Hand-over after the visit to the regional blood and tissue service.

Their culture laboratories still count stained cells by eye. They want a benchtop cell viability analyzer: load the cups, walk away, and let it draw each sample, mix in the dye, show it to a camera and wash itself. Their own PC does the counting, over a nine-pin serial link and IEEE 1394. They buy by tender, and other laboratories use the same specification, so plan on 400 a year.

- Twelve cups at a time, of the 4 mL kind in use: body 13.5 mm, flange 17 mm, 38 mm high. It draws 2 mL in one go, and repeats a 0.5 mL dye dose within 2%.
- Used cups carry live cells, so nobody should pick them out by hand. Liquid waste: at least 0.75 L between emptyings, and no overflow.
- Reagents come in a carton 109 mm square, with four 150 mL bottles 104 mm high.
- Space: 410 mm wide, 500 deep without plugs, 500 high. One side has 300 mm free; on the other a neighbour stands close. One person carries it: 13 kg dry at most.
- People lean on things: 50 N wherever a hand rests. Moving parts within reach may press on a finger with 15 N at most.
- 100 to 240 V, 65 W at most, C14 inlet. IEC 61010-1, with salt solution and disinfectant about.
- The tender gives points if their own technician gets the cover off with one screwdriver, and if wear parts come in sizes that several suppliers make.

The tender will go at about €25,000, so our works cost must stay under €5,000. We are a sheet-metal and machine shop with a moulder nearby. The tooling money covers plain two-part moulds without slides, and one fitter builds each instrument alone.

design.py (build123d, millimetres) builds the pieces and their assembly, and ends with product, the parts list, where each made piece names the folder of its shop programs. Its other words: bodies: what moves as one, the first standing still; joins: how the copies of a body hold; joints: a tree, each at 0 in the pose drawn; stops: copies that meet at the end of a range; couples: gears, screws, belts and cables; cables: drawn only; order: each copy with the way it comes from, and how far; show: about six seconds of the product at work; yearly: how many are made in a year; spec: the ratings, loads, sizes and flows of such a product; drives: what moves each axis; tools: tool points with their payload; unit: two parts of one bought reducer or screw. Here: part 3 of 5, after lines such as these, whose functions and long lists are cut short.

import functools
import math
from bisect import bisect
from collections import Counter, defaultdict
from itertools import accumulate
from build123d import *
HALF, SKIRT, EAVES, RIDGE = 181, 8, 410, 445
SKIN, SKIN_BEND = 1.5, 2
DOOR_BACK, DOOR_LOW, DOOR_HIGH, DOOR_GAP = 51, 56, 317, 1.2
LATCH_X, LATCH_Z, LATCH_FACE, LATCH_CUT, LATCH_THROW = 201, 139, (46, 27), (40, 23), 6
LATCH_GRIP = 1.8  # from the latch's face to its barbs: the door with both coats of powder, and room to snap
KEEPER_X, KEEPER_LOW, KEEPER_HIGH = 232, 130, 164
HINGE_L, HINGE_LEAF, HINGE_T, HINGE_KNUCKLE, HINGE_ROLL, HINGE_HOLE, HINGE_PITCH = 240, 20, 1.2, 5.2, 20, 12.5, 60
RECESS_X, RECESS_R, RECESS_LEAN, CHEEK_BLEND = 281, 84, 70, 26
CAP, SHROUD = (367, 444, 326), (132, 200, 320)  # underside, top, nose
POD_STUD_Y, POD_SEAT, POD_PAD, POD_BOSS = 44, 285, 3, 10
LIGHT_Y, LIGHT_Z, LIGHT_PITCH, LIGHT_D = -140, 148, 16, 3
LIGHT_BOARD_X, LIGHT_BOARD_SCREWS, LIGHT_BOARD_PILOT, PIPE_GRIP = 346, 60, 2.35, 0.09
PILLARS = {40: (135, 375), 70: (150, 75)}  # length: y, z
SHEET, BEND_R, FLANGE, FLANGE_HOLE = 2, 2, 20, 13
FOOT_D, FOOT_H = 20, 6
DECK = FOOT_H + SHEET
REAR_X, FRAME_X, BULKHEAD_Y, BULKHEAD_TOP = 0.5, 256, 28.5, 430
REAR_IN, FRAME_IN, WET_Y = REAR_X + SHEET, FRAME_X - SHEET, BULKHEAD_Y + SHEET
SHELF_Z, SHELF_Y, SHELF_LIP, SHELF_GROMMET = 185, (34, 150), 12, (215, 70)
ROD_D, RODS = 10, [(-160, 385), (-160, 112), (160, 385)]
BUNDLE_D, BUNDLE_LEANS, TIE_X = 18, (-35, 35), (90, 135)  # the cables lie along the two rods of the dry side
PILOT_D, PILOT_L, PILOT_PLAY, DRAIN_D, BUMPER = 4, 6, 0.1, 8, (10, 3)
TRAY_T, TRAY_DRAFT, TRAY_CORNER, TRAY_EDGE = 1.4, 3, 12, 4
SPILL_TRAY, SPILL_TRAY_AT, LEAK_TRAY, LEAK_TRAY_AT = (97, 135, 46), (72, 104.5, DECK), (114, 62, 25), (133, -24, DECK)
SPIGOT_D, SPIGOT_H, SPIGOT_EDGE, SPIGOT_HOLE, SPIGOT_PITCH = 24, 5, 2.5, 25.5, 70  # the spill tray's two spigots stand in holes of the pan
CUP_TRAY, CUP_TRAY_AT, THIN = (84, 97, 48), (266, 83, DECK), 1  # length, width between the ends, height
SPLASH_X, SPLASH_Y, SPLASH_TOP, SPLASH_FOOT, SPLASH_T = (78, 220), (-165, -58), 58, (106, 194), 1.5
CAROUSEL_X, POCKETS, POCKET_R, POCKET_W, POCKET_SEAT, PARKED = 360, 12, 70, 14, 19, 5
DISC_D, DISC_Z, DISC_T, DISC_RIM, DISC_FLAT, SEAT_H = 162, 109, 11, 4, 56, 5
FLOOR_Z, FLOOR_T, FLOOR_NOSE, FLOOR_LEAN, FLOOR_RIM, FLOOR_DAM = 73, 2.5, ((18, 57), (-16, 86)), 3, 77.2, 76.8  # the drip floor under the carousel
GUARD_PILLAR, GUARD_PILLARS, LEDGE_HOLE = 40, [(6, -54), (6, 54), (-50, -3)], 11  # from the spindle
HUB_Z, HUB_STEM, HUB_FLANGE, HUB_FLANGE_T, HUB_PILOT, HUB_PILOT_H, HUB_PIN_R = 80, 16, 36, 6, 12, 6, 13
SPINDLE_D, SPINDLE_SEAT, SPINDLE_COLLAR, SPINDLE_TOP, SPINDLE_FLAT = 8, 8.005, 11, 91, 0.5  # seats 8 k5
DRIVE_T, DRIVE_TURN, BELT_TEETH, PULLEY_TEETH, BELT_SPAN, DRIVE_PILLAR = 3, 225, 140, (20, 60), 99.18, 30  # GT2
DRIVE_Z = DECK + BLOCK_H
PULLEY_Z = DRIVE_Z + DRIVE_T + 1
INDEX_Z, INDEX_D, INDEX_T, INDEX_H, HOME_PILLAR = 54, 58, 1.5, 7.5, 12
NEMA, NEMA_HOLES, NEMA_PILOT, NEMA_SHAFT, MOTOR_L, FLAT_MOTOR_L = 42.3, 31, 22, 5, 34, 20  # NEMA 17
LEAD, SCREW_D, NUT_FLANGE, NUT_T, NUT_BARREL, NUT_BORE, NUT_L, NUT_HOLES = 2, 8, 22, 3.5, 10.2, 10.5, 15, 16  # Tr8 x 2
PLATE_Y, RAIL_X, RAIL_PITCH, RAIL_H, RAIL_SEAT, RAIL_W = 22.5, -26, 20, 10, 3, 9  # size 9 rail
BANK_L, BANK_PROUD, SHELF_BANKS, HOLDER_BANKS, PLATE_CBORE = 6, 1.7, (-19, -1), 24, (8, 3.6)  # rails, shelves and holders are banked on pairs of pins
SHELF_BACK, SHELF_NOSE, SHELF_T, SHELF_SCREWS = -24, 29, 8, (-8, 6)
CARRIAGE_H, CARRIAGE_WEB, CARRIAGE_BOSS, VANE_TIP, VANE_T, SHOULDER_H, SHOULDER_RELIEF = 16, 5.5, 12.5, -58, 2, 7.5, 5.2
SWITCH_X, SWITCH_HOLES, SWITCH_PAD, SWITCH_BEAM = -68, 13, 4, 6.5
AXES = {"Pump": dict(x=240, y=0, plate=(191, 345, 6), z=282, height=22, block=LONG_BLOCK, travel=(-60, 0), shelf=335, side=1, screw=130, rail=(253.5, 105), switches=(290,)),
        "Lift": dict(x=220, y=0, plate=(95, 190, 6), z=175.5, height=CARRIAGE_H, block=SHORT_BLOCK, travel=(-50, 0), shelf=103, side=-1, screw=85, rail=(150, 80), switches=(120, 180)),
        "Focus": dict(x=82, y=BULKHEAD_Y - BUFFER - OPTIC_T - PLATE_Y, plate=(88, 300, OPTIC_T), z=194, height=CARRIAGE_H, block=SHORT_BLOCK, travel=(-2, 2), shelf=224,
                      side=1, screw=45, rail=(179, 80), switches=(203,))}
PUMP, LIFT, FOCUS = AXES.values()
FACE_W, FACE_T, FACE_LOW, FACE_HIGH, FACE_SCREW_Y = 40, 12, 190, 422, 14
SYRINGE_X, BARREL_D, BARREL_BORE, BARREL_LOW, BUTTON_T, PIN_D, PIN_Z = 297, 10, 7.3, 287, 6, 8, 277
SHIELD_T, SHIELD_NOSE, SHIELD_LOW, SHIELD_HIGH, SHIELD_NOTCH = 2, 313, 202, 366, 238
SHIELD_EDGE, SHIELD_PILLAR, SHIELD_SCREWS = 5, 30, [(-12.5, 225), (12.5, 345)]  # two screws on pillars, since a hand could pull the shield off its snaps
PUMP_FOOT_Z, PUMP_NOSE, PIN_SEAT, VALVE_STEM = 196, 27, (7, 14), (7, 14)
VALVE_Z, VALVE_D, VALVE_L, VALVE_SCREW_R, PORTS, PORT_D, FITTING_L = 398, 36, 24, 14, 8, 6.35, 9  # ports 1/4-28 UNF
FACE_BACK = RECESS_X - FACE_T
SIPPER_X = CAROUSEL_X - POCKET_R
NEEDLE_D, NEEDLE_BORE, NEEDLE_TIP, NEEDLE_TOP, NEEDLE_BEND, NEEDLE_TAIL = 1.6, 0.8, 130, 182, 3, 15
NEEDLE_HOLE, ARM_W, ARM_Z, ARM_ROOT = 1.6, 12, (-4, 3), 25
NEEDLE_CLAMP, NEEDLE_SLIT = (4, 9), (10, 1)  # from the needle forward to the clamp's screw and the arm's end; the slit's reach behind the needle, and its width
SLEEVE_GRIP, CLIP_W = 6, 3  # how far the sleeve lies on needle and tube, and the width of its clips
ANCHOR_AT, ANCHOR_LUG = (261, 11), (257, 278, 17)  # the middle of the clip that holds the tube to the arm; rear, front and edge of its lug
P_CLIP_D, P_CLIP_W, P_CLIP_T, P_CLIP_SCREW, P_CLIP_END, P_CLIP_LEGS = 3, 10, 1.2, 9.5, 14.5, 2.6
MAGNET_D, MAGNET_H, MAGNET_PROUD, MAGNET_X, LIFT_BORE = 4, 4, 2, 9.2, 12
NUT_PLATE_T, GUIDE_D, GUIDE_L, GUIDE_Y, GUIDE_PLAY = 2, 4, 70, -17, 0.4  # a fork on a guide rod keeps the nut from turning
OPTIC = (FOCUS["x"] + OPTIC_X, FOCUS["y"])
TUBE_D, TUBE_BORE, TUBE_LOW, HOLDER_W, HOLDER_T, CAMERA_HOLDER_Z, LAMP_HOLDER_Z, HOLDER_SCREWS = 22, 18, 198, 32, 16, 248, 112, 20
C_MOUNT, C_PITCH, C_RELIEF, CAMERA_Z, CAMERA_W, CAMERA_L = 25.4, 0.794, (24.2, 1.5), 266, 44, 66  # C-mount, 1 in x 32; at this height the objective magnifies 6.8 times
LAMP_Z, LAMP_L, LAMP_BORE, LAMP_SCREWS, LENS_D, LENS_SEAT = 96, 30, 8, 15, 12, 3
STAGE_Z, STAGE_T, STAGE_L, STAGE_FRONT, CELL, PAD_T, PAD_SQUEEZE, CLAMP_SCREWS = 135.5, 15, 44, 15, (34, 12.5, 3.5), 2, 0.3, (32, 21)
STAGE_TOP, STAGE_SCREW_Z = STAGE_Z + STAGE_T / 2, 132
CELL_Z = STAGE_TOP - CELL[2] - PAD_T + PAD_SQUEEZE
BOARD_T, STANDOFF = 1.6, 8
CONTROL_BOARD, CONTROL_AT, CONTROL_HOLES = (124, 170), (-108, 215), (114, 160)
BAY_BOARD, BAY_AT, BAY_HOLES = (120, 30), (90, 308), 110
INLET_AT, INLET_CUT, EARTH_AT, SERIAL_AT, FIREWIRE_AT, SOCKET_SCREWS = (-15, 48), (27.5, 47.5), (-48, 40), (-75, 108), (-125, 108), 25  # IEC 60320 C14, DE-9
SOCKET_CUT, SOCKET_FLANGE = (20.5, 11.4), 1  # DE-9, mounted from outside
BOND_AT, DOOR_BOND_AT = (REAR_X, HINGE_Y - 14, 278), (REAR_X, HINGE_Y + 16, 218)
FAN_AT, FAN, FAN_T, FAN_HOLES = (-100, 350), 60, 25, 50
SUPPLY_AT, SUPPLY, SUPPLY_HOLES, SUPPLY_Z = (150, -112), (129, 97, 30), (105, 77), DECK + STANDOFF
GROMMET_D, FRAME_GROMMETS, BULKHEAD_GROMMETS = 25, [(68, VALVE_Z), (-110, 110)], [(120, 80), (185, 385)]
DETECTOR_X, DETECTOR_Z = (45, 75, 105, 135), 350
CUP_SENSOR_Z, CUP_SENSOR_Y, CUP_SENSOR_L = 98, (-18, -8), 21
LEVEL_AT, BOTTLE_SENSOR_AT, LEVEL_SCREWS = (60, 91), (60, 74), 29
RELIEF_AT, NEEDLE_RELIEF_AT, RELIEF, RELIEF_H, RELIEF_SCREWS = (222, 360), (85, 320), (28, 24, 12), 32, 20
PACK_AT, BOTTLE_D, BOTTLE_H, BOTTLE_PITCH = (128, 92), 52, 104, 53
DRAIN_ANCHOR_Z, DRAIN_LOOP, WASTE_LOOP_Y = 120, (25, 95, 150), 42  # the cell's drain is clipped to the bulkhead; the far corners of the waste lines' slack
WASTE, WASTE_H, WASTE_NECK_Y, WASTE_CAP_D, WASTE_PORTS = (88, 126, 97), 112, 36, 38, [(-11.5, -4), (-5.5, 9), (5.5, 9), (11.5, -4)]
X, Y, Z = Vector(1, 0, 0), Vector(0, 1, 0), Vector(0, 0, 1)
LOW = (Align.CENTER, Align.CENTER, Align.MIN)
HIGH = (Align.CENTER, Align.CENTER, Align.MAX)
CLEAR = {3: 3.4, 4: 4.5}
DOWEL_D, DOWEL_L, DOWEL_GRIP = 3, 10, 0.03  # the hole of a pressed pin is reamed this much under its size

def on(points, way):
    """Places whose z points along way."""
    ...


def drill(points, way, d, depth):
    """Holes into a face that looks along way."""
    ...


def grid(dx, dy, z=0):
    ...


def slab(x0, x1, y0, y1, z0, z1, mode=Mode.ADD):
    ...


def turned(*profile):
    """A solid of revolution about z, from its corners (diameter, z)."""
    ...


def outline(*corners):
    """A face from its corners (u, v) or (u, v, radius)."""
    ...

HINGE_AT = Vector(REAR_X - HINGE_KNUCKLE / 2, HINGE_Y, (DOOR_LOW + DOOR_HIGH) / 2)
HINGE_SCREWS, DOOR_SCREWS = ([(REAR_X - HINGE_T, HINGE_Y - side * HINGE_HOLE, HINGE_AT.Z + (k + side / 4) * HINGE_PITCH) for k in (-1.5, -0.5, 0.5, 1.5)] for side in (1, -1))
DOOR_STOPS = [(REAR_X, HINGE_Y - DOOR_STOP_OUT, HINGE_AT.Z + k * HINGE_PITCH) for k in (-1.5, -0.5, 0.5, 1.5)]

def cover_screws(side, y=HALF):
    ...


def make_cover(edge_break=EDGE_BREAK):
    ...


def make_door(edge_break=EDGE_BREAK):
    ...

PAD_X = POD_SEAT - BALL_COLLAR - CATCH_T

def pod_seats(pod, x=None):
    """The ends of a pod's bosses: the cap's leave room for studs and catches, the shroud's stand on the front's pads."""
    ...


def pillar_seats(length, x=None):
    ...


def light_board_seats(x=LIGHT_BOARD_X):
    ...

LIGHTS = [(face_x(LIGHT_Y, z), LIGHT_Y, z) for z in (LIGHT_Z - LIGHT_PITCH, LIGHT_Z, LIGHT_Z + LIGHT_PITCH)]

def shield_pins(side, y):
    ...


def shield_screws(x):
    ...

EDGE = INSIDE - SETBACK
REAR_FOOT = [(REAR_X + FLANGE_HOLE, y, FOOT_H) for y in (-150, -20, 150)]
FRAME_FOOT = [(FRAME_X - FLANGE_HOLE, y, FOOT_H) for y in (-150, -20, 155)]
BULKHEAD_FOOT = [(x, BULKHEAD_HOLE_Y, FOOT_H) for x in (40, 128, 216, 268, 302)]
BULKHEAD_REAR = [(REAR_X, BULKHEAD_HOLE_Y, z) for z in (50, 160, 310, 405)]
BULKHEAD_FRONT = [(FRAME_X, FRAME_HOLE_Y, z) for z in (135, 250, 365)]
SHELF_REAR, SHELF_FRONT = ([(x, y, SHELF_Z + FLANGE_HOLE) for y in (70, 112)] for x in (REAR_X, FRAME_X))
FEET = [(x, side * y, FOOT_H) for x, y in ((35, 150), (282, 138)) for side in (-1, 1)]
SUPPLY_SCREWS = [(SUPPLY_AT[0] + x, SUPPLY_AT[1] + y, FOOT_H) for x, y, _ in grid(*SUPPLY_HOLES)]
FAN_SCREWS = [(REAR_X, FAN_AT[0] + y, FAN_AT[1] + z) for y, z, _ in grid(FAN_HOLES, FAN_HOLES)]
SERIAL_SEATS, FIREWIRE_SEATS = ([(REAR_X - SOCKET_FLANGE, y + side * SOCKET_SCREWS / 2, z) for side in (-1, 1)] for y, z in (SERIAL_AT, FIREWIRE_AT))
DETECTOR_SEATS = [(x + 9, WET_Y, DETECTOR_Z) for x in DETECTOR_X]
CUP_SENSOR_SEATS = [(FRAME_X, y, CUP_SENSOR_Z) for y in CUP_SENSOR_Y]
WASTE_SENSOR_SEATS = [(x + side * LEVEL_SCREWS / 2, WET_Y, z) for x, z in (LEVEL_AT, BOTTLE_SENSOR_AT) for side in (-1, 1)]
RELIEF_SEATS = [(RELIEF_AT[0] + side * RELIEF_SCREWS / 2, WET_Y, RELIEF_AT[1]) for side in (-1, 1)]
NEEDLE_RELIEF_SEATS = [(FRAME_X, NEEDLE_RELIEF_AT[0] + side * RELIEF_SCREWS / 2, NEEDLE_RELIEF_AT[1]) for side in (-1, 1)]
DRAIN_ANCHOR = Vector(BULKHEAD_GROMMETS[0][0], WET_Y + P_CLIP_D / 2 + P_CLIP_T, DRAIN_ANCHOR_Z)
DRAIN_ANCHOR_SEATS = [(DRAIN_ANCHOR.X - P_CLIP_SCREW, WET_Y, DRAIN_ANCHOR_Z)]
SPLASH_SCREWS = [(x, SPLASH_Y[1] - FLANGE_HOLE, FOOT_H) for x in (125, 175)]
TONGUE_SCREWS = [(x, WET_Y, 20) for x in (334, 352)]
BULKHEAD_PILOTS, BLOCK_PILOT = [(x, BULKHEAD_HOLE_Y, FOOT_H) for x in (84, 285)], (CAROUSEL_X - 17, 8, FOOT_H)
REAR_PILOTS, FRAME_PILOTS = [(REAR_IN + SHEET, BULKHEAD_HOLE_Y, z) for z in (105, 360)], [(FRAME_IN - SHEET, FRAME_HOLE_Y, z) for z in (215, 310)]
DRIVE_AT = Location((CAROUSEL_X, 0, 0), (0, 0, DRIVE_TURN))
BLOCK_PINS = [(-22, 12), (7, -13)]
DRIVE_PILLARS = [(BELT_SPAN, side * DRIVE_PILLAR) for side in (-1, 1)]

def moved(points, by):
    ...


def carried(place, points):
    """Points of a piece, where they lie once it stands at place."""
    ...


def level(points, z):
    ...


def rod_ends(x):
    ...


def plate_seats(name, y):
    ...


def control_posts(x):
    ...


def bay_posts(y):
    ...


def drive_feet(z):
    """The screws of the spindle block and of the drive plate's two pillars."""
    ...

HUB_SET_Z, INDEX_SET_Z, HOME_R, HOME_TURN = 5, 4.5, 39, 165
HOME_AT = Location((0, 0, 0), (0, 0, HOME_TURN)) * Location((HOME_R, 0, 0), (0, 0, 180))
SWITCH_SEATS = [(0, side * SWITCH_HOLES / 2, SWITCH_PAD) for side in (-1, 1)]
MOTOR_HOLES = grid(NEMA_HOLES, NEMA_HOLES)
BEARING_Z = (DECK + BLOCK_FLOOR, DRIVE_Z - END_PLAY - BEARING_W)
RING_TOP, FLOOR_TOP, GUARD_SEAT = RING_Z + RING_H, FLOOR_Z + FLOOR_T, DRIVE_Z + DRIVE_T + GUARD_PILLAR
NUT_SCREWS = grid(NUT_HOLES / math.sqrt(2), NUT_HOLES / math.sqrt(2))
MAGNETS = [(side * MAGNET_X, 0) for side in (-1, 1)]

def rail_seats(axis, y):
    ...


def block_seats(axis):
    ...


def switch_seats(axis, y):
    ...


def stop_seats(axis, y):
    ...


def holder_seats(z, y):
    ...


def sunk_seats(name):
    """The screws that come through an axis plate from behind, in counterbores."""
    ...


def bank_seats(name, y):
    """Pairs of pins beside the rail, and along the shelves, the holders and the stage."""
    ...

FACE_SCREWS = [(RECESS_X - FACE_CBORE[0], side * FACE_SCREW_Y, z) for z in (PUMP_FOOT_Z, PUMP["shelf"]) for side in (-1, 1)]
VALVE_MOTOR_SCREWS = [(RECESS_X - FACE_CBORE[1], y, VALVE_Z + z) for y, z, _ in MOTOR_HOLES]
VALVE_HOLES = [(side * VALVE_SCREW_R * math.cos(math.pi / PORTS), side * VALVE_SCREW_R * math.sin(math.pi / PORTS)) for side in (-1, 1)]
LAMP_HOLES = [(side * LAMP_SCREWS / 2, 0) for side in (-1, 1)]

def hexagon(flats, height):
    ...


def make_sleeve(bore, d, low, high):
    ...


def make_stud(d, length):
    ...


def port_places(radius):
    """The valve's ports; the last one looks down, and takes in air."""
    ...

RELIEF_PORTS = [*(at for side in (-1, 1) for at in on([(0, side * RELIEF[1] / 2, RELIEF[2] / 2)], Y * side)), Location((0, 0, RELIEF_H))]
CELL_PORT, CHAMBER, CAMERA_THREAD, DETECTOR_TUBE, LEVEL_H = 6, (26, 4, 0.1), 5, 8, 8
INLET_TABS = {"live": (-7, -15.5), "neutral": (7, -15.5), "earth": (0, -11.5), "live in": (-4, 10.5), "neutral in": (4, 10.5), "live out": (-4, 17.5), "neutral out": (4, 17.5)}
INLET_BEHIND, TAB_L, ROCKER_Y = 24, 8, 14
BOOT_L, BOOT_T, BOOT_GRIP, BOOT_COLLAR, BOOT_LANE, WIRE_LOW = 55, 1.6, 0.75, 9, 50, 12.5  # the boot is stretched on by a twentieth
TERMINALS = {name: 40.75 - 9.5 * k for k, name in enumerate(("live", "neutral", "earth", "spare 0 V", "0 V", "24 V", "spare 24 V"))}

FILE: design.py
TERMINAL_Z, TERMINAL_STEP, SUPPLY_THREAD = 12, 17, 2
LUG_T, LUG_L, SOCKET_DEEP = 0.8, 16, 12


def make_inlet():
    with BuildPart() as inlet:
        with BuildSketch():
            RectangleRounded(31, 51.5, 2)
        extrude(amount=3)
        with BuildSketch():
            RectangleRounded(INLET_CUT[0] - 0.4, INLET_CUT[1] - 0.4, 2.3)
        extrude(amount=-INLET_BEHIND)
        with BuildSketch(Plane.XY.offset(3)):
            with Locations((0, -13.5)):
                Polygon((-12.3, -8.3), (12.3, -8.3), (12.3, 3.3), (7.3, 8.3), (-7.3, 8.3), (-12.3, 3.3), align=None)
        extrude(amount=-16.5, mode=Mode.SUBTRACT)
        with Locations(*[(*INLET_TABS[pole], -14) for pole in ("live", "neutral", "earth")]):
            Box(2, 4, 15.5, align=LOW)
        with Locations(*[(*tab, -INLET_BEHIND) for tab in INLET_TABS.values()]):
            Box(0.8, 4.8, TAB_L, align=HIGH)
        slab(-9.6, 9.6, ROCKER_Y - 6.5, ROCKER_Y + 6.5, -1, 3, Mode.SUBTRACT)
        slab(-12, 12, -3.7, 4.3, 3, 3.6)  # fuse drawer
        for side in (-1, 1):
            with BuildSketch(Plane.XZ):
                add(outline((side * 13.25, -SHEET - 0.1), (side * 14.4, -SHEET - 0.1), (side * 13.25, -SHEET - 7)))
            extrude(amount=4, both=True)
    return inlet.part


def make_inlet_boot():
    """It is stretched over the inlet's body. The wires leave through its underside, so that neither a jet nor a run of liquid reaches the tabs."""
    width, height = (size - 0.4 - 2 * BOOT_GRIP for size in INLET_CUT)
    with BuildPart() as boot:
        for wall, length in ((2 * BOOT_T, BOOT_COLLAR), (BOOT_T, BOOT_L - SHEET)):
            with BuildSketch(Plane.XY.offset(-SHEET)):
                RectangleRounded(width + 2 * wall, height + 2 * wall, 2 + wall)
            extrude(amount=-length)
        fillet(boot.faces().sort_by(Axis.Z)[0].edges(), 2)
        with BuildSketch(Plane.XY.offset(-SHEET)):
            RectangleRounded(width, height, 2)
        extrude(amount=SHEET + BOOT_T - BOOT_L, mode=Mode.SUBTRACT)
        slab(-14.6, 14.6, -4.5, 4.5, -SHEET, -SHEET - 7.5, Mode.SUBTRACT)  # for the inlet's snap wings
        with BuildSketch(Plane.XZ.offset(height / 2 - 1)):
            with Locations((0, REAR_X - BOOT_LANE)):
                SlotOverall(14, 5)
        extrude(amount=BOOT_T + 2, mode=Mode.SUBTRACT)
    return boot.part


def make_rocker():
    with BuildPart() as rocker:
        with BuildSketch(Plane.XZ.offset(-ROCKER_Y)):
            add(outline((-9, -1), (9, -1), (9, 6.5), (0, 4), (-9, 3.5)))
        extrude(amount=6.3, both=True)
    return rocker.part


def make_supply():
    length, width, height = SUPPLY
    with BuildPart() as supply:
        Box(length, width, height, align=LOW)
        slab(-length / 2, TERMINAL_STEP - length / 2, -width / 2, width / 2, TERMINAL_Z + 5, height, Mode.SUBTRACT)
        with Locations(*[((TERMINAL_STEP - length) / 2, y, TERMINAL_Z + 5) for y in TERMINALS.values()]):
            Cylinder(3, 2, align=LOW)
        with Locations((8, 0, height)):
            with GridLocations(8, 42, 12, 2):
                Box(3.5, 34, 2, mode=Mode.SUBTRACT)
        drill(grid(*SUPPLY_HOLES), -Z, 3, 2 * SUPPLY_THREAD)
    return supply.part


def make_fan_frame():
    with BuildPart() as frame:
        with BuildSketch():
            RectangleRounded(FAN, FAN, 4)
            Circle(28.5, mode=Mode.SUBTRACT)
        extrude(amount=FAN_T)
        Cylinder(15.5, 3, align=LOW)
        with PolarLocations(22, 3):
            Box(16, 3, 3, align=LOW)
        drill(grid(FAN_HOLES, FAN_HOLES), -Z, 4.3, FAN_T)
    return frame.part


def make_fan_rotor():
    with BuildPart() as rotor:
        with Locations((0, 0, 3)):
            Cylinder(15.5, FAN_T - 4, align=LOW)
        with Locations((0, 0, 14)):
            with PolarLocations(20, 7):
                Box(13, 1, 19, rotation=(40, 0, 0))
    return rotor.part


def make_socket(mouth):
    """A panel socket with the flange of a DE-9; the panel's outer face is z = 0."""
    with BuildPart() as socket:
        with BuildSketch():
            RectangleRounded(31, 12.5, 1)
        extrude(amount=SOCKET_FLANGE)
        with BuildSketch():
            RectangleRounded(19, 10.6, 2)
        extrude(amount=-SOCKET_DEEP)
        with BuildSketch():
            add(outline((-8.4, 4.1, 2), (-7, -4.1, 2), (7, -4.1, 2), (8.4, 4.1, 2)))
            RectangleRounded(*mouth, 1, mode=Mode.SUBTRACT)
        extrude(amount=SOCKET_FLANGE + 6)
        drill([(side * SOCKET_SCREWS / 2, 0, SOCKET_FLANGE) for side in (-1, 1)], Z, 3.1, SOCKET_FLANGE)
    return socket.part


def make_jack_post():
    with BuildPart() as post:
        add(hexagon(5, 5))
        add(make_stud(3, 6), rotation=(180, 0, 0))
        drill([(0, 0, 5)], Z, 3, 4)
    return post.part


def make_p_clip():
    """The tube runs along y, and the legs point to +x."""
    r, middle = P_CLIP_D / 2, P_CLIP_D / 2 + P_CLIP_T
    with BuildPart() as clip:
        with BuildSketch(Plane.XZ):
            with Locations((0, middle)):
                Circle(middle)
            Rectangle(P_CLIP_END, P_CLIP_LEGS, align=Align.MIN)
            with Locations((0, middle)):
                Circle(r, mode=Mode.SUBTRACT)
            with Locations((0, P_CLIP_T)):
                Rectangle(P_CLIP_END, P_CLIP_LEGS - 2 * P_CLIP_T, align=Align.MIN, mode=Mode.SUBTRACT)
        extrude(amount=P_CLIP_W / 2, both=True)
        fillet(clip.edges().filter_by(Axis.Z).group_by(Axis.X)[-1], 0.4 * P_CLIP_W)
        drill([(P_CLIP_SCREW, 0, P_CLIP_LEGS)], Z, 4.4, P_CLIP_LEGS)
    return clip.part


def make_cable_tie():
    with BuildPart() as tie:
        add(make_sleeve(BUNDLE_D, BUNDLE_D + 2, -1.25, 1.25))
        with Locations((BUNDLE_D / 2, 0, 0)):
            Box(3.6, 5, 4.7, align=(Align.MIN, Align.CENTER, Align.CENTER))
    return tie.part


LOCK_T = 0.5


def make_lock_washer():  # DIN 6797 A 4.3
    with BuildPart() as washer:
        with BuildSketch():
            Circle(4)
            Circle(2.15, mode=Mode.SUBTRACT)
            with PolarLocations(4, 8):
                Rectangle(1.8, 1, mode=Mode.SUBTRACT)
        extrude(amount=LOCK_T)
    return washer.part


def make_ring_terminal():
    with BuildPart() as terminal:
        with BuildSketch():
            Circle(4)
            Rectangle(LUG_L, 3.4, align=(Align.MIN, Align.CENTER))
            Circle(2.15, mode=Mode.SUBTRACT)
        extrude(amount=LUG_T)
        with Locations(*on([(LUG_L, 0, 2.15)], X)):
            Cylinder(2.15, 9, align=HIGH)
    return terminal.part


# ---- Bought fittings and consumables

WELL, LATCH_DEEP, LATCH_WINDOW, LATCH_WINDOW_X = (34, 20), 14, 25, 2
CAP_D, CAP_H, CARTON_T, CUP_D, CUP_FLANGE, CUP_H = 28, 12, 1, 13.5, 17, 38
LUER_D, LUER_H, LUER_TUBE, LUER_NOSE = 7.8, 5, 8.5, 9  # Luer lock, ISO 80369-7


def hinge_leaf(first, seats):
    """A leaf that runs along +x, with every other knuckle."""
    r, count = HINGE_KNUCKLE / 2, HINGE_L // HINGE_ROLL
    with BuildPart(mode=Mode.PRIVATE) as leaf:
        slab(r + 0.2, HINGE_LEAF, -r, HINGE_T - r, -HINGE_L / 2, HINGE_L / 2)
        with Locations(*[(0, 0, (k + 0.5) * HINGE_ROLL - HINGE_L / 2) for k in range(first, count, 2)]):
            Cylinder(r, HINGE_ROLL - 0.1)
            with Locations((r, HINGE_T / 2 - r)):
                Box(2 * r, HINGE_T, HINGE_ROLL - 0.1)
        drill([(HINGE_HOLE, -r, z - HINGE_AT.Z) for _, _, z in seats], -Y, CLEAR[3], HINGE_T)
    return leaf.part


def make_door_leaf():
    with BuildPart() as leaf:
        add(hinge_leaf(1, DOOR_SCREWS))
        Cylinder(HINGE_KNUCKLE / 2 - HINGE_T, HINGE_L, mode=Mode.SUBTRACT)
    return leaf.part


def make_fixed_leaf():
    with BuildPart() as leaf:
        add(mirror(hinge_leaf(0, HINGE_SCREWS), Plane.YZ, mode=Mode.PRIVATE))
        Cylinder(HINGE_KNUCKLE / 2 - HINGE_T - 0.05, HINGE_L)
    return leaf.part


def pawl(play):
    """The latch's bolt, bevelled so that the door can be pushed shut."""
    tip, face = KEEPER_X + 4 - LATCH_X, EDGE + BEND_R - 0.3 - HALF
    with BuildPart(mode=Mode.PRIVATE) as bolt:
        with BuildSketch(Plane.XZ):
            add(outline((WELL[0] / 2 - 2, face + play), (WELL[0] / 2 - 2, face - 5 - play), (tip - 5, face - 5 - play), (tip, face - 0.8), (tip, face + play)))
        extrude(amount=6 + play, both=True)
    return bolt.part


def make_latch_housing():
    with BuildPart() as housing:
        with BuildSketch():
            RectangleRounded(*LATCH_FACE, 2)
        extrude(amount=2)
        chamfer(housing.faces().sort_by(Axis.Z)[-1].edges(), 0.8)
        with BuildSketch(Plane.XZ):  # the heel slopes, so that the latch can be swung into the door, bolt first
            half = LATCH_CUT[0] / 2 - 0.15
            add(outline((half, 0), (-half, 0), (-half, -2), (2.6 - half, -LATCH_DEEP), (half, -LATCH_DEEP)))
        extrude(amount=LATCH_CUT[1] / 2 - 0.15, both=True)
        for side in (-1, 1):
            with BuildSketch(Plane.YZ):
                add(outline((side * 11, -LATCH_GRIP), (side * 12, -LATCH_GRIP), (side * 11, -SKIN - 6)))
            extrude(amount=5, both=True)
        slab(-WELL[0] / 2, WELL[0] / 2, -WELL[1] / 2, WELL[1] / 2, 2 - LATCH_DEEP, 0, Mode.SUBTRACT)
        with BuildSketch():  # the finger's window; the face hides the slide's travel
            with Locations((LATCH_WINDOW_X, 0)):
                RectangleRounded(LATCH_WINDOW, WELL[1], 1)
        extrude(amount=2, mode=Mode.SUBTRACT)
        add(pawl(0.15), mode=Mode.SUBTRACT)
    return housing.part


def make_latch_slide():
    back, half = LATCH_THROW - WELL[0] / 2, WELL[1] / 2 - 0.15
    pull, mouth = LATCH_WINDOW_X - LATCH_WINDOW / 2 + LATCH_THROW, LATCH_WINDOW_X + LATCH_WINDOW / 2
    with BuildPart() as slide:
        slab(back, WELL[0] / 2, -half, half, 2.1 - LATCH_DEEP, -0.1)
        with BuildSketch(Plane.XZ):
            add(outline((pull, 0), (pull, -10.5, 2), (mouth - 5, -10.5, 2), (mouth, 0)))
        extrude(amount=half - 1, both=True, mode=Mode.SUBTRACT)
        add(pawl(0))
    return slide.part


def make_bottle(d, height):
    neck, top = CAP_D - 3, height - 1.5
    shoulder = top - CAP_H - d / 6
    return turned((0, 0), (d - 6, 0), (d, 3), (d, shoulder), (neck, top - CAP_H), (neck, top), (neck - 3, top), (neck - 3, top - CAP_H - 0.5), (d - 2, shoulder - 0.7), (d - 2, 3.5), (d - 7, 1), (0, 1))


def make_waste_bottle():
    """Its neck stands toward the door."""
    (length, width, height), neck = WASTE, WASTE_CAP_D - 3
    with BuildPart() as bottle:
        for wall, mode in ((0, Mode.ADD), (1, Mode.SUBTRACT)):
            with BuildPart(mode=mode) as body:
                with Locations((0, 0, wall)):
                    Box(length - 2 * wall, width - 2 * wall, height - 2 * wall, align=LOW)
                fillet(body.edges(), 8 - wall)
        with Locations((0, WASTE_NECK_Y, height - 1)):
            Cylinder(neck / 2, WASTE_H - height - 0.5, align=LOW)
            Cylinder(neck / 2 - 1.5, WASTE_H - height, align=LOW, mode=Mode.SUBTRACT)
    return bottle.part


def make_bottle_cap(d, ports, dip):
    """A vented cap with Luer ports, and a tube under each."""
    with BuildPart() as cap:
        add(turned((0, 0), (d - 1, 0), (d, -0.5), (d, -CAP_H), (d - 3, -CAP_H), (d - 3, -1.5), (0, -1.5)))
        with Locations(*ports):
            Cylinder(LUER_D / 2, LUER_H, align=LOW)
            Cylinder(1.5, dip, align=HIGH)
        drill(level(ports, LUER_H), Z, 1.6, LUER_H + dip)
        drill([(0, 5 - d / 2, 0)], Z, 1, 1.5)
    return cap.part


def make_luer_elbow():
    with BuildPart() as elbow:
        add(turned((LUER_D, 0.5), (10, 0.5), (10, LUER_H + 1), (6, LUER_H + 1), (6, LUER_TUBE + 2.5), (0, LUER_TUBE + 2.5), (0, LUER_H), (LUER_D, LUER_H)))
        with Locations(*on([(0, 0, LUER_TUBE)], X)):
            Cylinder(2, LUER_NOSE, align=LOW)
        drill([(LUER_NOSE, 0, LUER_TUBE)], X, 1.6, LUER_NOSE)
        drill([(0, 0, LUER_H)], -Z, 2, LUER_TUBE - LUER_H + 1)
    return elbow.part


def make_carton():
    side = BOTTLE_PITCH + BOTTLE_D + 4
    with BuildPart() as carton:
        Box(side, side, 85, align=LOW)
        offset(amount=-CARTON_T, openings=carton.faces().sort_by(Axis.Z)[-1])
    return carton.part


def make_cup():
    return turned((CUP_D - 1.6, 0), (CUP_FLANGE, 0), (CUP_FLANGE, 2), (CUP_D, 2), (CUP_D, CUP_H - 6), (5, CUP_H), (0, CUP_H), (0, CUP_H - 0.8), (4.4, CUP_H - 0.8), (CUP_D - 1.6, CUP_H - 6.3))


# ---- Where each copy stands, in the order of assembly

AT, MOVING, JOINS = defaultdict(list), defaultdict(list), []
HERE = [Location()]
LOCKED = ", thread lock"  # screws that turn or shake come with a locking patch


def put(name, places, way=Z, travel=40, body=None, join=None, **words):
    """Enters copies of a piece, with their body and what they are joined to, and gives the step that puts them."""
    names = [f"{name}-{len(AT[name]) + k + 1}" for k in range(len(places))]
    AT[name] += places
    if body:
        MOVING[body] += names
    if join:
        JOINS.extend([copy, *join] for copy in names)
    return {"put": names, "from": list(way), "travel": travel, **words}


def fit(name, points, way, travel=40, **words):
    """Puts fasteners on a face that looks along way."""
    return put(name, on(points, way), way, travel, **words)


def together(*steps):
    """The parts of one bought unit."""
    return {**steps[0], "put": [copy for step in steps for copy in step["put"]]}


def group(name, steps, way=Z, travel=60, **words):
    return [{"group": name, "steps": steps}, {"put": ["@" + name], "from": list(way), "travel": travel, **words}]


def last(name):
    return f"{name}-{len(AT[name])}"


def clinch(d, sheet, seats, way, stack=2 * SHEET, **words):
    """Clinch nuts for screws that come against way, behind a stack of sheets."""
    return fit(f"Clinch nut M{d}", moved(seats, -way * stack), -way, 10, join=(sheet, "press"), **words)


def grommets(sheet, points, way):
    return fit("Grommet", points, way, 15, join=(sheet, "snap"))


def place(point, x, z):
    return Plane(Vector(point), x_dir=x, z_dir=z).location


def pilots(sheet, points, way):
    """Pins that are clinched into a sheet, and point along way."""
    return put("Pilot pin", on(points, way), -way, 12, join=(sheet, "press"))


def base_steps():
    sheet = "Base pan-1"
    ends = [(x + side * (size[0] / 2 + gap), y, z) for (x, y, z), size, gap, sides in ((CUP_TRAY_AT, CUP_TRAY, 5.5, [1]), (LEAK_TRAY_AT, LEAK_TRAY, 4, [-1, 1])) for side in sides]
    return [put("Base pan", HERE), *(clinch(4, sheet, cover_screws(side), Y * side, SKIN + SHEET) for side in (-1, 1)), pilots(sheet, [*BULKHEAD_PILOTS, BLOCK_PILOT], Z),
            put("Supply spacer", on(SUPPLY_SCREWS, Z), -Z, 15, join=(sheet, "press")), put("Foot", [Location(p) for p in FEET], -Z, join=(sheet, "glue")),
            put("Tray stop", on(ends, -Z), join=(sheet, "glue")), put("Power supply", [Location((*SUPPLY_AT, SUPPLY_Z))]), fit("Button screw M3x12", SUPPLY_SCREWS, -Z),
            *group("splash cover", [put("Splash cover", HERE), clinch(4, "Splash cover-1", SPLASH_SCREWS, -Z, SHEET + SPLASH_T)], path=[[0, 0, 0.5], [0, 45, 0], [0, 0, 60]]),
            fit("Button screw M4x6", SPLASH_SCREWS, -Z), put("Leak tray", [Location(LEAK_TRAY_AT)], join=(sheet, "rests"))]


CAROUSEL_AT = Location((CAROUSEL_X, 0, 0), (0, 0, PARKED))
MOTOR_AT = DRIVE_AT * Location((BELT_SPAN, 0, DRIVE_Z), (0, 0, 90))
HOME_SWITCH_AT = Location((CAROUSEL_X, 0, DRIVE_Z + DRIVE_T + HOME_PILLAR)) * HOME_AT
FLAT_WAY = Vector(math.cos(math.radians(PARKED)), math.sin(math.radians(PARKED)), 0)


def on_spindle(z):
    return [CAROUSEL_AT * Location((0, 0, z))]


def by_spindle(points, z):
    return [(CAROUSEL_X + x, y, z) for x, y in points]


def on_flat(d, length, z):
    """A set screw whose tip bears on the spindle's flat."""
    return fit(f"Set screw M{d}x{length}{LOCKED}", carried(CAROUSEL_AT, [(SPINDLE_D / 2 - SPINDLE_FLAT + length, 0, z)]), FLAT_WAY, body="carousel")


def bearing(z, way):
    seat = ("Spindle block-1", "press") if way == Z else None  # a push fit in H7, between the block's floor and the drive plate
    return together(put("Bearing inner ring", on_spindle(z), way, 90, "carousel", ("Spindle-1", "press")), put("Bearing outer ring", on_spindle(z), join=seat))


def carousel_drive_steps():
    top, shaft_way = DRIVE_Z + DRIVE_T, Plane(MOTOR_AT).x_dir
    home_seats = carried(HOME_SWITCH_AT, SWITCH_SEATS)
    return [put("Spindle block", [Location((CAROUSEL_X, 0, DECK))]), fit("Dowel pin", by_spindle(BLOCK_PINS, top - DOWEL_L), Z, 15, join=("Spindle block-1", "press")),
            *group("spindle", [put("Spindle", on_spindle(BEARING_Z[0]), body="carousel"), bearing(BEARING_Z[0], -Z), bearing(BEARING_Z[1], Z)]),
            *group("drive plate", [put("Drive plate", [Location((CAROUSEL_X, 0, DRIVE_Z))]), clinch(4, "Drive plate-1", by_spindle(GUARD_PILLARS, top), Z, DRIVE_T),
                                   together(put("Carousel motor", [MOTOR_AT], -Z), put("Carousel motor shaft", [MOTOR_AT], body="carousel rotor")),
                                   fit("Button screw M3x6" + LOCKED, carried(MOTOR_AT, level(MOTOR_HOLES, DRIVE_T)), Z),
                                   fit("Sensor pillar", level(home_seats, top), Z), fit("Button screw M3x6", level(home_seats, DRIVE_Z), -Z),
                                   put("Drive pillar", [DRIVE_AT * Location((*p, DECK)) for p in DRIVE_PILLARS], -Z)], travel=70),
            fit("Button screw M4x8" + LOCKED, drive_feet(top), Z),
            put("Motor pulley", [MOTOR_AT * Location((0, 0, PULLEY_Z - DRIVE_Z))], body="carousel rotor"),
            fit("Set screw M3x4" + LOCKED, carried(MOTOR_AT, [(NEMA_SHAFT / 2 - 0.5 + 4, 0, PULLEY_Z + 3.5 - DRIVE_Z)]), shaft_way, body="carousel rotor"),
            put("Spindle pulley", on_spindle(PULLEY_Z), travel=60, body="carousel"), on_flat(4, 5, PULLEY_Z + 3.5),
            put("Timing belt", [DRIVE_AT * Location((BELT_SPAN, 0, PULLEY_Z + 11.5), (0, 0, 180))], in_place="wound"),  # it is lifted over the pulleys with the motor slid in
            put("Index disc", on_spindle(INDEX_Z), body="carousel"), on_flat(3, 4, INDEX_Z + INDEX_SET_Z),
            put("Slotted switch", [HOME_SWITCH_AT], -Plane(HOME_SWITCH_AT).x_dir), fit("Cap screw M3x8", home_seats, Z)]


def axis_at(name, z=0):
    return Location((AXES[name]["x"], AXES[name]["y"], z))


def motor_at(name):
    axis = AXES[name]
    return axis_at(name, axis["shelf"] + axis["side"] * SHELF_T / 2) * Location((0, 0, 0), (0, 90 + 90 * axis["side"], 0))


def switch_at(name, z):
    return axis_at(name) * place((SWITCH_X, PLATE_Y, z), X, -Y)


def axis_steps(name, plate, body, *holders, on_carriage=None):
    """A plate with its pins and its rail, then motor, shelf and carriage as one, then the switches."""
    axis, here = AXES[name], axis_at(name)
    toward, middle, height, covered = Z * axis["side"], axis["z"], axis["height"], axis["block"][0] / 2 + 3.5
    steps = [put(plate, [here]), fit("Stop pin", carried(here, stop_seats(axis, PLATE_Y + 6)), -Y, join=(plate + "-1", "press")),
             fit("Banking pin", carried(here, bank_seats(name, PLATE_Y + BANK_L - BANK_PROUD)), -Y, 15, join=(plate + "-1", "press")),
             together(put(f"{name} rail", [here * place((RAIL_X, PLATE_Y, axis["rail"][0]), Z, -Y)], -Y), put(f"{name} rail block", [here * place((RAIL_X, PLATE_Y, middle), Z, -Y)], body=body))]
    seats = carried(here, rail_seats(axis, PLATE_Y - RAIL_SEAT))
    steps += [fit("Cap screw M3x8" + LOCKED, [p for p in seats if abs(p[2] - middle) > covered], -Y),
              fit("Cap screw M3x8" + LOCKED, [p for p in seats if abs(p[2] - middle) <= covered], -Y, aside={f"{name} rail block-1": [0, 0, -38]})]
    breaks_away = name == "Lift"  # its carriage leaves its nut before it hurts a finger
    nut_at = motor_at(name) * Location((0, 0, abs(axis["shelf"] - middle) + (SHELF_T - height) / 2 - breaks_away * (NUT_PLATE_T + MAGNET_PROUD)))
    slide = [put(f"{name} carriage", [axis_at(name, middle)], -toward, axis["screw"], body)]
    if on_carriage:
        slide = group(f"{name.lower()} carriage", [*slide, on_carriage()], -toward, axis["screw"])
    if breaks_away:
        slide[:0] = [put("Guide rod", [axis_at(name, axis["shelf"] - SHELF_T / 2) * Location((0, GUIDE_Y))], join=("Motor shelf-1", "press")),
                     put("Nut plate", [nut_at], body=body), fit("Button screw M3x6" + LOCKED, carried(nut_at, level(NUT_SCREWS, NUT_PLATE_T)), Z, body=body)]
    else:
        slide.append(fit(f"Cap screw M3x{5 * round((height + NUT_T) / 5)}{LOCKED}", carried(nut_at, level(NUT_SCREWS, height)), -toward, body=body))
    steps += group(f"{name.lower()} drive", [
        together(put(f"{name} motor", [motor_at(name)]), put(f"{name} lead screw", [motor_at(name)], body=f"{name.lower()} screw"), put(f"{name} nut", [nut_at], body=body)),
        put("Motor shelf", [axis_at(name, axis["shelf"])], -toward, axis["screw"] + 10), fit("Cap screw M3x12" + LOCKED, carried(motor_at(name), level(MOTOR_HOLES, SHELF_T)), -toward), *slide], -Y)
    steps += [fit("Cap screw M3x8" + LOCKED, carried(axis_at(name, middle), block_seats(axis)), -Y, body=body), *(holder() for holder in holders),
              fit("Button screw M4x12", carried(here, sunk_seats(name)), Y),
              put("Slotted switch", [switch_at(name, z) for z in axis["switches"]], -X), fit("Cap screw M3x8", carried(here, switch_seats(axis, PLATE_Y - SWITCH_PAD)), -Y)]
    return steps


VALVE_AT, VALVE_MOTOR_AT = (place((x, 0, VALVE_Z), -Z, X) for x in (RECESS_X, FACE_BACK))


def pump_steps():
    return [*axis_steps("Pump", "Pump plate", "syringe", lambda: put("Motor shelf", [axis_at("Pump", PUMP_FOOT_Z)], -Y),
                        on_carriage=lambda: fit("Drive pin", [(PUMP["x"] + PUMP_NOSE, 0, PIN_Z)], X, body="syringe", join=("Pump carriage-1", "press"))),
            put("Pump face", HERE, X), fit("Cap screw M3x16", FACE_SCREWS, X),
            *(fit("Dowel pin", shield_pins(side, FACE_W / 2 + SHIELD_T - DOWEL_L), Y * side, 15, join=("Pump face-1", "press")) for side in (-1, 1)),
            together(put("Valve motor", [VALVE_MOTOR_AT], -X), put("Valve motor shaft", [VALVE_MOTOR_AT], body="valve plug")), fit("Cap screw M3x12" + LOCKED, VALVE_MOTOR_SCREWS, X)]


ARM_TOP = LIFT["z"] + ARM_Z[1]
ANCHOR = Vector(*ANCHOR_AT, ARM_TOP + P_CLIP_D / 2 + P_CLIP_T)


def lift_steps():
    """The sleeve is clipped to needle and tube. A second one cushions the tube in its anchor, so that the stroke neither bends nor pulls the joint."""
    joint = Vector(SIPPER_X - NEEDLE_TAIL, 0, NEEDLE_TOP)
    magnets = carried(axis_at("Lift"), level(MAGNETS, LIFT["z"] - CARRIAGE_H / 2 - MAGNET_PROUD))
    steps = axis_steps("Lift", "Lift plate", "sipper", on_carriage=lambda: put("Lift magnet", on(magnets, Z), -Z, 10, "sipper", ("Lift carriage-1", "glue")))
    JOINS.extend([[f"Lift magnet-{k + 1}", "Nut plate-1", "magnet"] for k in range(len(magnets))])
    needle = [put("Sipper needle", [Location((SIPPER_X, 0, NEEDLE_TIP))], body="sipper", join=("Lift carriage-1", "clamp")),
              fit("Needle sleeve", [joint + X * SLEEVE_GRIP], -X, 10, body="sipper", join=("Sipper needle-1", "press")),
              *(fit("Needle clip", [joint + X * (side * SLEEVE_GRIP + CLIP_W) / 2], -X, 15, body="sipper", join=("Needle sleeve-1", "clamp")) for side in (1, -1))]
    anchor = [put("Tube anchor", [Location((*ANCHOR_AT, ARM_TOP))], body="sipper"), fit("Needle sleeve", [ANCHOR - Y * SLEEVE_GRIP], Y, 15, body="sipper", join=("Tube anchor-1", "clamp"))]
    clamp = fit("Cap screw M3x12" + LOCKED, [(SIPPER_X + NEEDLE_CLAMP[0], -ARM_W / 2, LIFT["z"] + sum(ARM_Z) / 2)], -Y, body="sipper")
    return [*steps, *group("needle", needle), clamp, *group("tube anchor", anchor), fit("Button screw M4x8" + LOCKED, [(ANCHOR.X + P_CLIP_SCREW, ANCHOR.Y, ARM_TOP + P_CLIP_LEGS)], Z, body="sipper")]


def optic_at(z):
    return Location((*OPTIC, z))


def holder_screw(z):
    return fit("Set screw M4x5", [(OPTIC[0], OPTIC[1] - TUBE_D / 2 + 0.025 - 5, z)], -Y)


CELL_AT = optic_at(CELL_Z + CELL[2] / 2)


def optics_steps():
    objective_z = FOCUS["z"] - CARRIAGE_H / 2
    lamp = [put("Tube holder", [optic_at(LAMP_HOLDER_Z)]), put("Lamp housing", [optic_at(LAMP_Z)]), holder_screw(LAMP_HOLDER_Z),
            put("Condenser", [optic_at(LAMP_Z + LAMP_L - LENS_SEAT)], join=("Lamp housing-1", "glue")),
            put("Lamp board", [optic_at(LAMP_Z - BOARD_T)], -Z), fit("Button screw M3x6", carried(optic_at(LAMP_Z - BOARD_T), level(LAMP_HOLES, 0)), -Z)]
    stage = [put("Cell stage", [optic_at(STAGE_Z)]), put("Flow cell", [CELL_AT]), put("Cell pad", [optic_at(CELL_Z + CELL[2] - PAD_SQUEEZE)]), put("Cell clamp", [optic_at(STAGE_TOP)]),
             fit("Button screw M3x6", carried(optic_at(STAGE_TOP), grid(*CLAMP_SCREWS, THIN)), Z)]
    for way in (X, -X):
        mouth = CELL_AT.position + way * (CELL[0] / 2 + 1)
        stage += [fit("Cell sleeve", [mouth], way, 15, join=("Flow cell-1", "press")),
                  *(fit("Sleeve clamp", [mouth + way * out], way, 15, join=(last("Cell sleeve"), "clamp")) for out in (1, CELL_PORT))]  # one on the port, one on the tube
    steps = [{"group": "lamp", "steps": lamp}]
    steps += axis_steps("Focus", "Optical base", "objective", lambda: put("Objective", [optic_at(objective_z)], -Z, body="objective"),
                        lambda: {"put": ["@lamp"], "from": list(-Y), "travel": 60}, lambda: put("Tube holder", [optic_at(CAMERA_HOLDER_Z)], -Y))
    return steps + [*group("stage", stage, -Y), fit("Cap screw M4x45", carried(axis_at("Focus"), holder_seats(STAGE_SCREW_Z, -STAGE_FRONT)), -Y, 50),
                    *group("camera", [put("Lens tube", [optic_at(TUBE_LOW)]), put("Camera", [optic_at(CAMERA_Z)])], Z, 110), holder_screw(CAMERA_HOLDER_Z),
                    put("Rubber mount", on(plate_seats("Focus", BULKHEAD_Y), -Y), Y)]


BAY_BOARD_AT = place((BAY_AT[0], BULKHEAD_Y + STANDOFF, BAY_AT[1]), -X, Y)
CONTROL_BOARD_AT = place((REAR_X + STANDOFF, *CONTROL_AT), Y, X)
LIGHT_BOARD_AT = place((LIGHT_BOARD_X - BOARD_T, LIGHT_Y, LIGHT_Z), Y, X)
RELIEF_PLACE, LEVEL_PLACE, BOTTLE_SENSOR_PLACE = (place((x, WET_Y, z), X, Y) for x, z in (RELIEF_AT, LEVEL_AT, BOTTLE_SENSOR_AT))
NEEDLE_RELIEF_PLACE = place((FRAME_X, *NEEDLE_RELIEF_AT), -Y, X)


def fittings(at, ports):
    return [put("Fitting", [at * port], Plane(at * port).z_dir, 15) for port in ports]


def relief_steps(name, at, seats):
    way = Plane(at).z_dir
    return [*group(name, [put("Relief valve", [at]), *fittings(at, RELIEF_PORTS)], way), fit("Cap screw M3x16", moved(seats, way * RELIEF[2]), way)]

def drain_anchor_steps():
    """A pull on the waste bottle ends at this cushioned clip, and doesn't reach the flow cell's quartz port."""
    anchor = [put("Tube anchor", [place((DRAIN_ANCHOR.X, WET_Y, DRAIN_ANCHOR_Z), -X, Y)], Y), fit("Needle sleeve", [DRAIN_ANCHOR - Z * SLEEVE_GRIP], Z, 15, join=(last("Tube anchor"), "clamp"))]
    return [*group("drain anchor", anchor, Y), fit("Button screw M4x8" + LOCKED, moved(DRAIN_ANCHOR_SEATS, Y * P_CLIP_LEGS), Y)]


def bulkhead_steps():
    sheet = "Bulkhead-1"
    steps = [put("Bulkhead", HERE), clinch(4, sheet, BULKHEAD_FOOT, -Z), clinch(4, sheet, BULKHEAD_REAR, -X), clinch(4, sheet, BULKHEAD_FRONT, X), clinch(4, sheet, DRAIN_ANCHOR_SEATS, Y, SHEET),
             clinch(3, sheet, DETECTOR_SEATS + WASTE_SENSOR_SEATS + RELIEF_SEATS, Y, SHEET), pilots(sheet, REAR_PILOTS, -X), pilots(sheet, FRAME_PILOTS, X),
             put("Standoff", on(bay_posts(BULKHEAD_Y), Y), -Y, 12, join=(sheet, "press")), grommets(sheet, [(x, WET_Y, z) for x, z in BULKHEAD_GROMMETS], Y)]
    for name, build in (("Lift", lift_steps), ("Pump", pump_steps), ("Focus", optics_steps)):
        steps += [*group(name.lower(), build(), -Y, 90), fit("Button screw M4x6" if name == "Focus" else "Button screw M4x8" + LOCKED, plate_seats(name, WET_Y), Y)]
    return steps + [put("Bay board", [BAY_BOARD_AT], Y), fit("Button screw M3x6", bay_posts(BULKHEAD_Y + STANDOFF + BOARD_T), Y),
                    put("Liquid detector", [place((x, WET_Y, DETECTOR_Z), X, Y) for x in DETECTOR_X], Y), fit("Cap screw M3x8", moved(DETECTOR_SEATS, Y * 3), Y),
                    put("Level sensor", [LEVEL_PLACE], Y), put("Bottle sensor", [BOTTLE_SENSOR_PLACE], Y), fit("Cap screw M3x8", moved(WASTE_SENSOR_SEATS, Y * 3), Y),
                    *relief_steps("cell relief valve", RELIEF_PLACE, RELIEF_SEATS), *drain_anchor_steps()]


INLET_PLACE, FAN_PLACE = place((REAR_X, *INLET_AT), -Y, -X), place((REAR_IN, *FAN_AT), Y, X)
LUG_AT = [place((REAR_IN + LOCK_T + k * (LOCK_T + LUG_T + 3.2), *EARTH_AT), way, X) for k, way in enumerate((Z, -Z))]
LUG_AT += [place(Vector(at) + X * (t + LOCK_T), way, X) for at, t, way in ((BOND_AT, SHEET, Y), (DOOR_BOND_AT, SKIN, -Y))]


def earth_lug(at, body=None):
    """A ring terminal on its stud, between a toothed washer and a nut."""
    way = Plane(at).z_dir
    return [fit("Lock washer", [at.position - way * LOCK_T], way, body=body), put("Ring terminal", [at], way, body=body), fit("Nut M4", [at.position + way * LUG_T], way, body=body)]


def rear_steps():
    sheet = "Rear panel-1"
    steps = [put("Rear panel", HERE), clinch(4, sheet, REAR_FOOT, -Z), put("Standoff", on(control_posts(REAR_X), X), -X, 12, join=(sheet, "press")),
             clinch(3, sheet, HINGE_SCREWS, -X, HINGE_T + SHEET), put("Earth stud", on([(REAR_X, *EARTH_AT), BOND_AT], X), -X, 15, join=(sheet, "press")),
             *(step for at in LUG_AT[:3] for step in earth_lug(at)), put("Door stop", on(DOOR_STOPS, X), -X, 15, join=(sheet, "glue"))]
    # The rocker tips and the fan's rotor turns inside their bought units; both are drawn at rest
    return steps + [together(put("Mains inlet", [INLET_PLACE], -X, join=(sheet, "snap")), put("Mains rocker", [INLET_PLACE])),
                    put("Inlet boot", [INLET_PLACE], X, 50, join=("Mains inlet-1", "press")),
                    put("Serial socket", [place((REAR_X, *SERIAL_AT), -Y, -X)], -X), put("Camera socket", [place((REAR_X, *FIREWIRE_AT), -Y, -X)], -X),
                    fit("Jack post", SERIAL_SEATS, -X), fit("Button screw M3x6", FIREWIRE_SEATS, -X), fit("Nut M3", moved(SERIAL_SEATS + FIREWIRE_SEATS, X * (SOCKET_FLANGE + SHEET)), X),
                    together(put("Fan frame", [FAN_PLACE], X), put("Fan rotor", [FAN_PLACE])), fit("Button screw M4x35", FAN_SCREWS, -X), fit("Lock nut M4", moved(FAN_SCREWS, X * (SHEET + FAN_T)), X),
                    put("Control board", [CONTROL_BOARD_AT], X), fit("Button screw M3x6", control_posts(REAR_X + STANDOFF + BOARD_T), X)]


def shelf_steps():
    sheet = "Reagent shelf-1"
    return [put("Reagent shelf", HERE), clinch(4, sheet, SHELF_REAR, -X), clinch(4, sheet, SHELF_FRONT, X), grommets(sheet, [(*SHELF_GROMMET, SHELF_Z + SHEET)], Z)]


def frame_steps():
    sheet = "Front frame-1"
    return [put("Front frame", HERE), clinch(4, sheet, FRAME_FOOT, -Z), grommets(sheet, [(FRAME_X, y, z) for y, z in FRAME_GROMMETS], X),
            clinch(3, sheet, CUP_SENSOR_SEATS + NEEDLE_RELIEF_SEATS, X, SHEET), put("Cup sensor", [place((FRAME_X, 0, CUP_SENSOR_Z), Y, X)], X),
            fit("Cap screw M3x8", moved(CUP_SENSOR_SEATS, X * 3), X), *relief_steps("needle relief valve", NEEDLE_RELIEF_PLACE, NEEDLE_RELIEF_SEATS)]


def syringe_steps():
    barrel = [Location((SYRINGE_X, 0, BARREL_LOW))]
    return [together(put("Valve body", [VALVE_AT], X), *(put(name, [VALVE_AT], body="valve plug") for name in ("Valve plug", "Valve stem"))),
            fit("Cap screw M3x30", [(RECESS_X + VALVE_L, y, VALVE_Z + z) for y, z in VALVE_HOLES], X),
            *fittings(VALVE_AT, port_places(VALVE_D / 2)[:-1]),
            together(put("Syringe barrel", barrel, path=[[0, 0, -5.1], [60, 0, 0]]), put("Syringe head", barrel), put("Syringe collar", barrel),
                     put("Syringe plunger", [Location((SYRINGE_X, 0, PIN_Z))], body="syringe")),
            fit("Plunger screw", [(SYRINGE_X + BUTTON_T / 2, 0, PIN_Z)], X, body="syringe")]


PIPE_L = 19


def front_steps():
    steps = [put("Front", HERE)]
    # The inserts of front, cap and shroud are set with heat
    for length in PILLARS:
        steps += [fit("Insert", pillar_seats(length), -X, 15, join=("Front-1", "press")), put(f"Pillar {length}", on(pillar_seats(length, FRAME_X), X), -X)]
    return steps + [fit("Stud catch", pod_seats(CAP, PAD_X), X, 20, join=("Front-1", "snap")), fit("Light pipe", LIGHTS, X, 25, join=("Front-1", "press")),
                    put("Light board", [LIGHT_BOARD_AT], -X, 100), fit("Tapping screw", light_board_seats(LIGHT_BOARD_X - BOARD_T), -X)]


def pod_steps(name, pod):
    return [put(name, HERE), fit("Insert", pod_seats(pod), -X, 15, join=(name + "-1", "press"))]


def shroud_steps():
    return [*group("sipper shroud", pod_steps("Sipper shroud", SHROUD), X, 90), fit("Button screw M4x8", pod_seats(SHROUD, PAD_X - POD_PAD), -X)]


def guard_steps():
    """Cap and shield snap on from the front. The cap pulls off by hand; two screws hold the shield, so that only a tool frees it."""
    JOINS.extend([f"Ball stud-{k}", f"Stud catch-{k}", "snap"] for k in (1, 2))
    JOINS.extend(["Syringe shield-1", f"Dowel pin-{k}", "snap"] for k in range(1, 5))
    return [*group("valve cap", [*pod_steps("Valve cap", CAP), fit("Ball stud", pod_seats(CAP), -X)], X, 90),
            put(f"Pillar {SHIELD_PILLAR}", on(shield_screws(RECESS_X + SHIELD_PILLAR), -X), X), put("Syringe shield", HERE, X, 70), fit("Button screw M4x8", shield_screws(SHIELD_NOSE), X)]


def tie_steps():
    steps = []
    for k, lean in enumerate(BUNDLE_LEANS):
        out = Y.rotate(Axis.X, lean)
        steps += [put("Cable tie", [place(Vector(x, *RODS[k]) + out * (BUNDLE_D - ROD_D) / 2, out, X)], join=(f"Tie rod-{k + 1}", "tie"), in_place="tied") for x in TIE_X]
    return steps


def carousel_steps():
    pillars = on(by_spindle(GUARD_PILLARS, GUARD_SEAT), -Z)
    return [put(f"Pillar {GUARD_PILLAR}", pillars[2:], path=[[0, 0, 50], [120, -36, 0]]), put(f"Pillar {GUARD_PILLAR}", pillars[:2], path=[[0, 0, 50], [120, 0, 0]]),
            put("Guard ring", [Location((CAROUSEL_X, 0, 0))], path=[[0, 0, SPINDLE_TOP - FLOOR_Z + 0.5], [190, 0, 0]]), fit("Button screw M4x8", by_spindle(GUARD_PILLARS, GUARD_SEAT + FLOOR_T), Z),
            *group("hub", [put("Carousel hub", on_spindle(HUB_Z), body="carousel"),
                           fit("Dowel pin", carried(CAROUSEL_AT, [(HUB_PIN_R, 0, DISC_Z - HUB_FLANGE_T)]), Z, body="carousel", join=("Carousel hub-1", "press"))]),
            on_flat(4, 5, HUB_Z + HUB_SET_Z), put("Carousel disc", on_spindle(DISC_Z), body="carousel", path=[[0, 0, 7], [170, 0, 0]]), put("Centre cap", on_spindle(DISC_Z + DISC_T), body="carousel")]


REAGENTS = {"Buffer": "green", "Disinfectant": "red", "Cleaner": "yellow", "Dye": "blue"}
PACK_Z = SHELF_Z + SHEET
BOTTLES = [Vector(*PACK_AT, PACK_Z + CARTON_T) + p for p in grid(BOTTLE_PITCH, BOTTLE_PITCH)]
WASTE_AT = Vector(SPILL_TRAY_AT) + Z * TRAY_T
WASTE_CAP_AT = WASTE_AT + (0, WASTE_NECK_Y, WASTE_H)
REAGENT_ELBOWS = [Location(p + Z * BOTTLE_H, (0, 0, 90 if p.Y > PACK_AT[1] else 135)) for p in BOTTLES]
WASTE_ELBOWS = [Location(WASTE_CAP_AT + port, (0, 0, -90)) for port in WASTE_PORTS]


def load_steps():
    """All this goes in through the door's opening, over its sill. Each line ends in a Luer lock, and the bottles leave with their caps on."""
    sill, out, deck = DOOR_LOW + 1 - DECK, [0, 160, 0], ("Base pan-1", "rests")
    pack = [put("Reagent carton", [Location((*PACK_AT, PACK_Z))], join=("Reagent shelf-1", "rests")), put("Reagent bottle", [Location(p) for p in BOTTLES], Z, 100, join=("Reagent carton-1", "rests")),
            *(put(f"{name} cap", [Location(p + Z * BOTTLE_H)], Z, BOTTLE_H + 5) for name, p in zip(REAGENTS, BOTTLES)), put("Luer elbow", REAGENT_ELBOWS, Z, 15)]
    waste = [put("Waste bottle", [Location(WASTE_AT)], join=("Spill tray-1", "rests")), put("Waste cap", [Location(WASTE_CAP_AT)]), put("Luer elbow", WASTE_ELBOWS, Z, 15)]
    cups = [put("Cup tray", [Location(CUP_TRAY_AT)], join=deck),
            *(put(name, [Location(CUP_TRAY_AT)], way, 20, join=("Cup tray-1", "weld")) for name, way in (("Cup tray end", -Y), ("Cup tray grip", Y))),
            put("Used cup", [Location(Vector(CUP_TRAY_AT) + (x, y, THIN)) for x, y in ((-25, 10), (5, 25), (10, -10))], Z, 80, join=("Cup tray-1", "rests"))]
    clear, draw = 12, 82  # the spill tray is lifted, and then passes outside the sensors; the cup tray is drawn straight back, into the opening
    return [put("Spill tray", [Location(SPILL_TRAY_AT)], join=deck, path=[[0, 0, clear], [0, 4.5, 0], [0, 0, sill + SPIGOT_H - clear], out]),
            *group("waste", waste, path=[[0, 0, sill - TRAY_T], out]), *group("cup tray", cups, path=[[-draw, 0, 0], [0, 0, sill], out]),
            *group("reagent pack", pack, path=[[0, 0, SHELF_LIP - SHEET + 1], out])]


LATCH_AT = place((LATCH_X, HALF, LATCH_Z), X, Y)


def door_steps():
    hinge = [Location(HINGE_AT, (0, 0, 90))]
    return [put("Door", HERE, body="door"), clinch(3, "Door-1", DOOR_SCREWS, -X, HINGE_T + SKIN, body="door"),
            put("Door earth stud", on([DOOR_BOND_AT], X), -X, 15, "door", ("Door-1", "press")), *earth_lug(LUG_AT[3], "door"),
            together(put("Fixed leaf", hinge, -X), put("Door leaf", hinge, body="door")), fit("Button screw M3x6", DOOR_SCREWS, -X, body="door")]


def cover_steps():
    """The toothed washers bite through the paint, and earth the cover. With these four screws out and the door folded back, it slides off to the rear."""
    return [put("Cover", HERE, -X, 300), *(fit(name, cover_screws(side, y), Y * side) for name, y in (("Lock washer", HALF), ("Cover screw", HALF + LOCK_T)) for side in (-1, 1))]


# The rear panel closes the chassis last, so that a straight driver reaches the screws of front and shroud
ORDER = [*base_steps(), *group("bulkhead", bulkhead_steps(), travel=90), fit("Button screw M4x8", BULKHEAD_FOOT, -Z),
         *group("front frame", frame_steps(), X, 170), fit("Button screw M4x8", FRAME_FOOT, -Z), fit("Button screw M4x8", BULKHEAD_FRONT, X),
         *group("reagent shelf", shelf_steps(), -X, 260), fit("Button screw M4x8", SHELF_FRONT, X), put("Tie rod", on(rod_ends(REAR_IN), X), -X), fit("Button screw M4x8", rod_ends(FRAME_X), X),
         *group("carousel drive", carousel_drive_steps(), path=[[0, 0, PILOT_L - 1], [130, 0, 0]]), fit("Button screw M4x8" + LOCKED, drive_feet(FOOT_H), -Z), fit("Button screw M4x8" + LOCKED, TONGUE_SCREWS, Y),
         *syringe_steps(), *group("front", front_steps(), X, 150), fit("Button screw M4x8", [seat for length in PILLARS for seat in pillar_seats(length, FRAME_IN)], -X),
         *carousel_steps(), *shroud_steps(),
         *group("rear panel", rear_steps(), -X), fit("Button screw M4x8", REAR_FOOT, -Z), fit("Button screw M4x8", BULKHEAD_REAR + SHELF_REAR + rod_ends(REAR_X), -X), *tie_steps(),
         *guard_steps(), *cover_steps(), *load_steps(),
         *group("door", door_steps(), Y), fit("Button screw M3x6", HINGE_SCREWS, -X),
         together(put("Latch housing", [LATCH_AT], Vector(-1, 1.5, 0).normalized(), 60, "door", ("Door-1", "snap"),
                      turn={"at": [LATCH_X + LATCH_FACE[0] / 2, HALF, LATCH_Z], "axis": [0, 0, 1], "angle": -56}), put("Latch slide", [LATCH_AT], body="latch"))]


def copies(name, piece):
    return [location * piece for location in AT[name]]


if __name__ == "__main__":
    assembly = Compound(children=[
        *copies("Cover", make_cover()),  # Cover
        *copies("Door", make_door()),  # Door
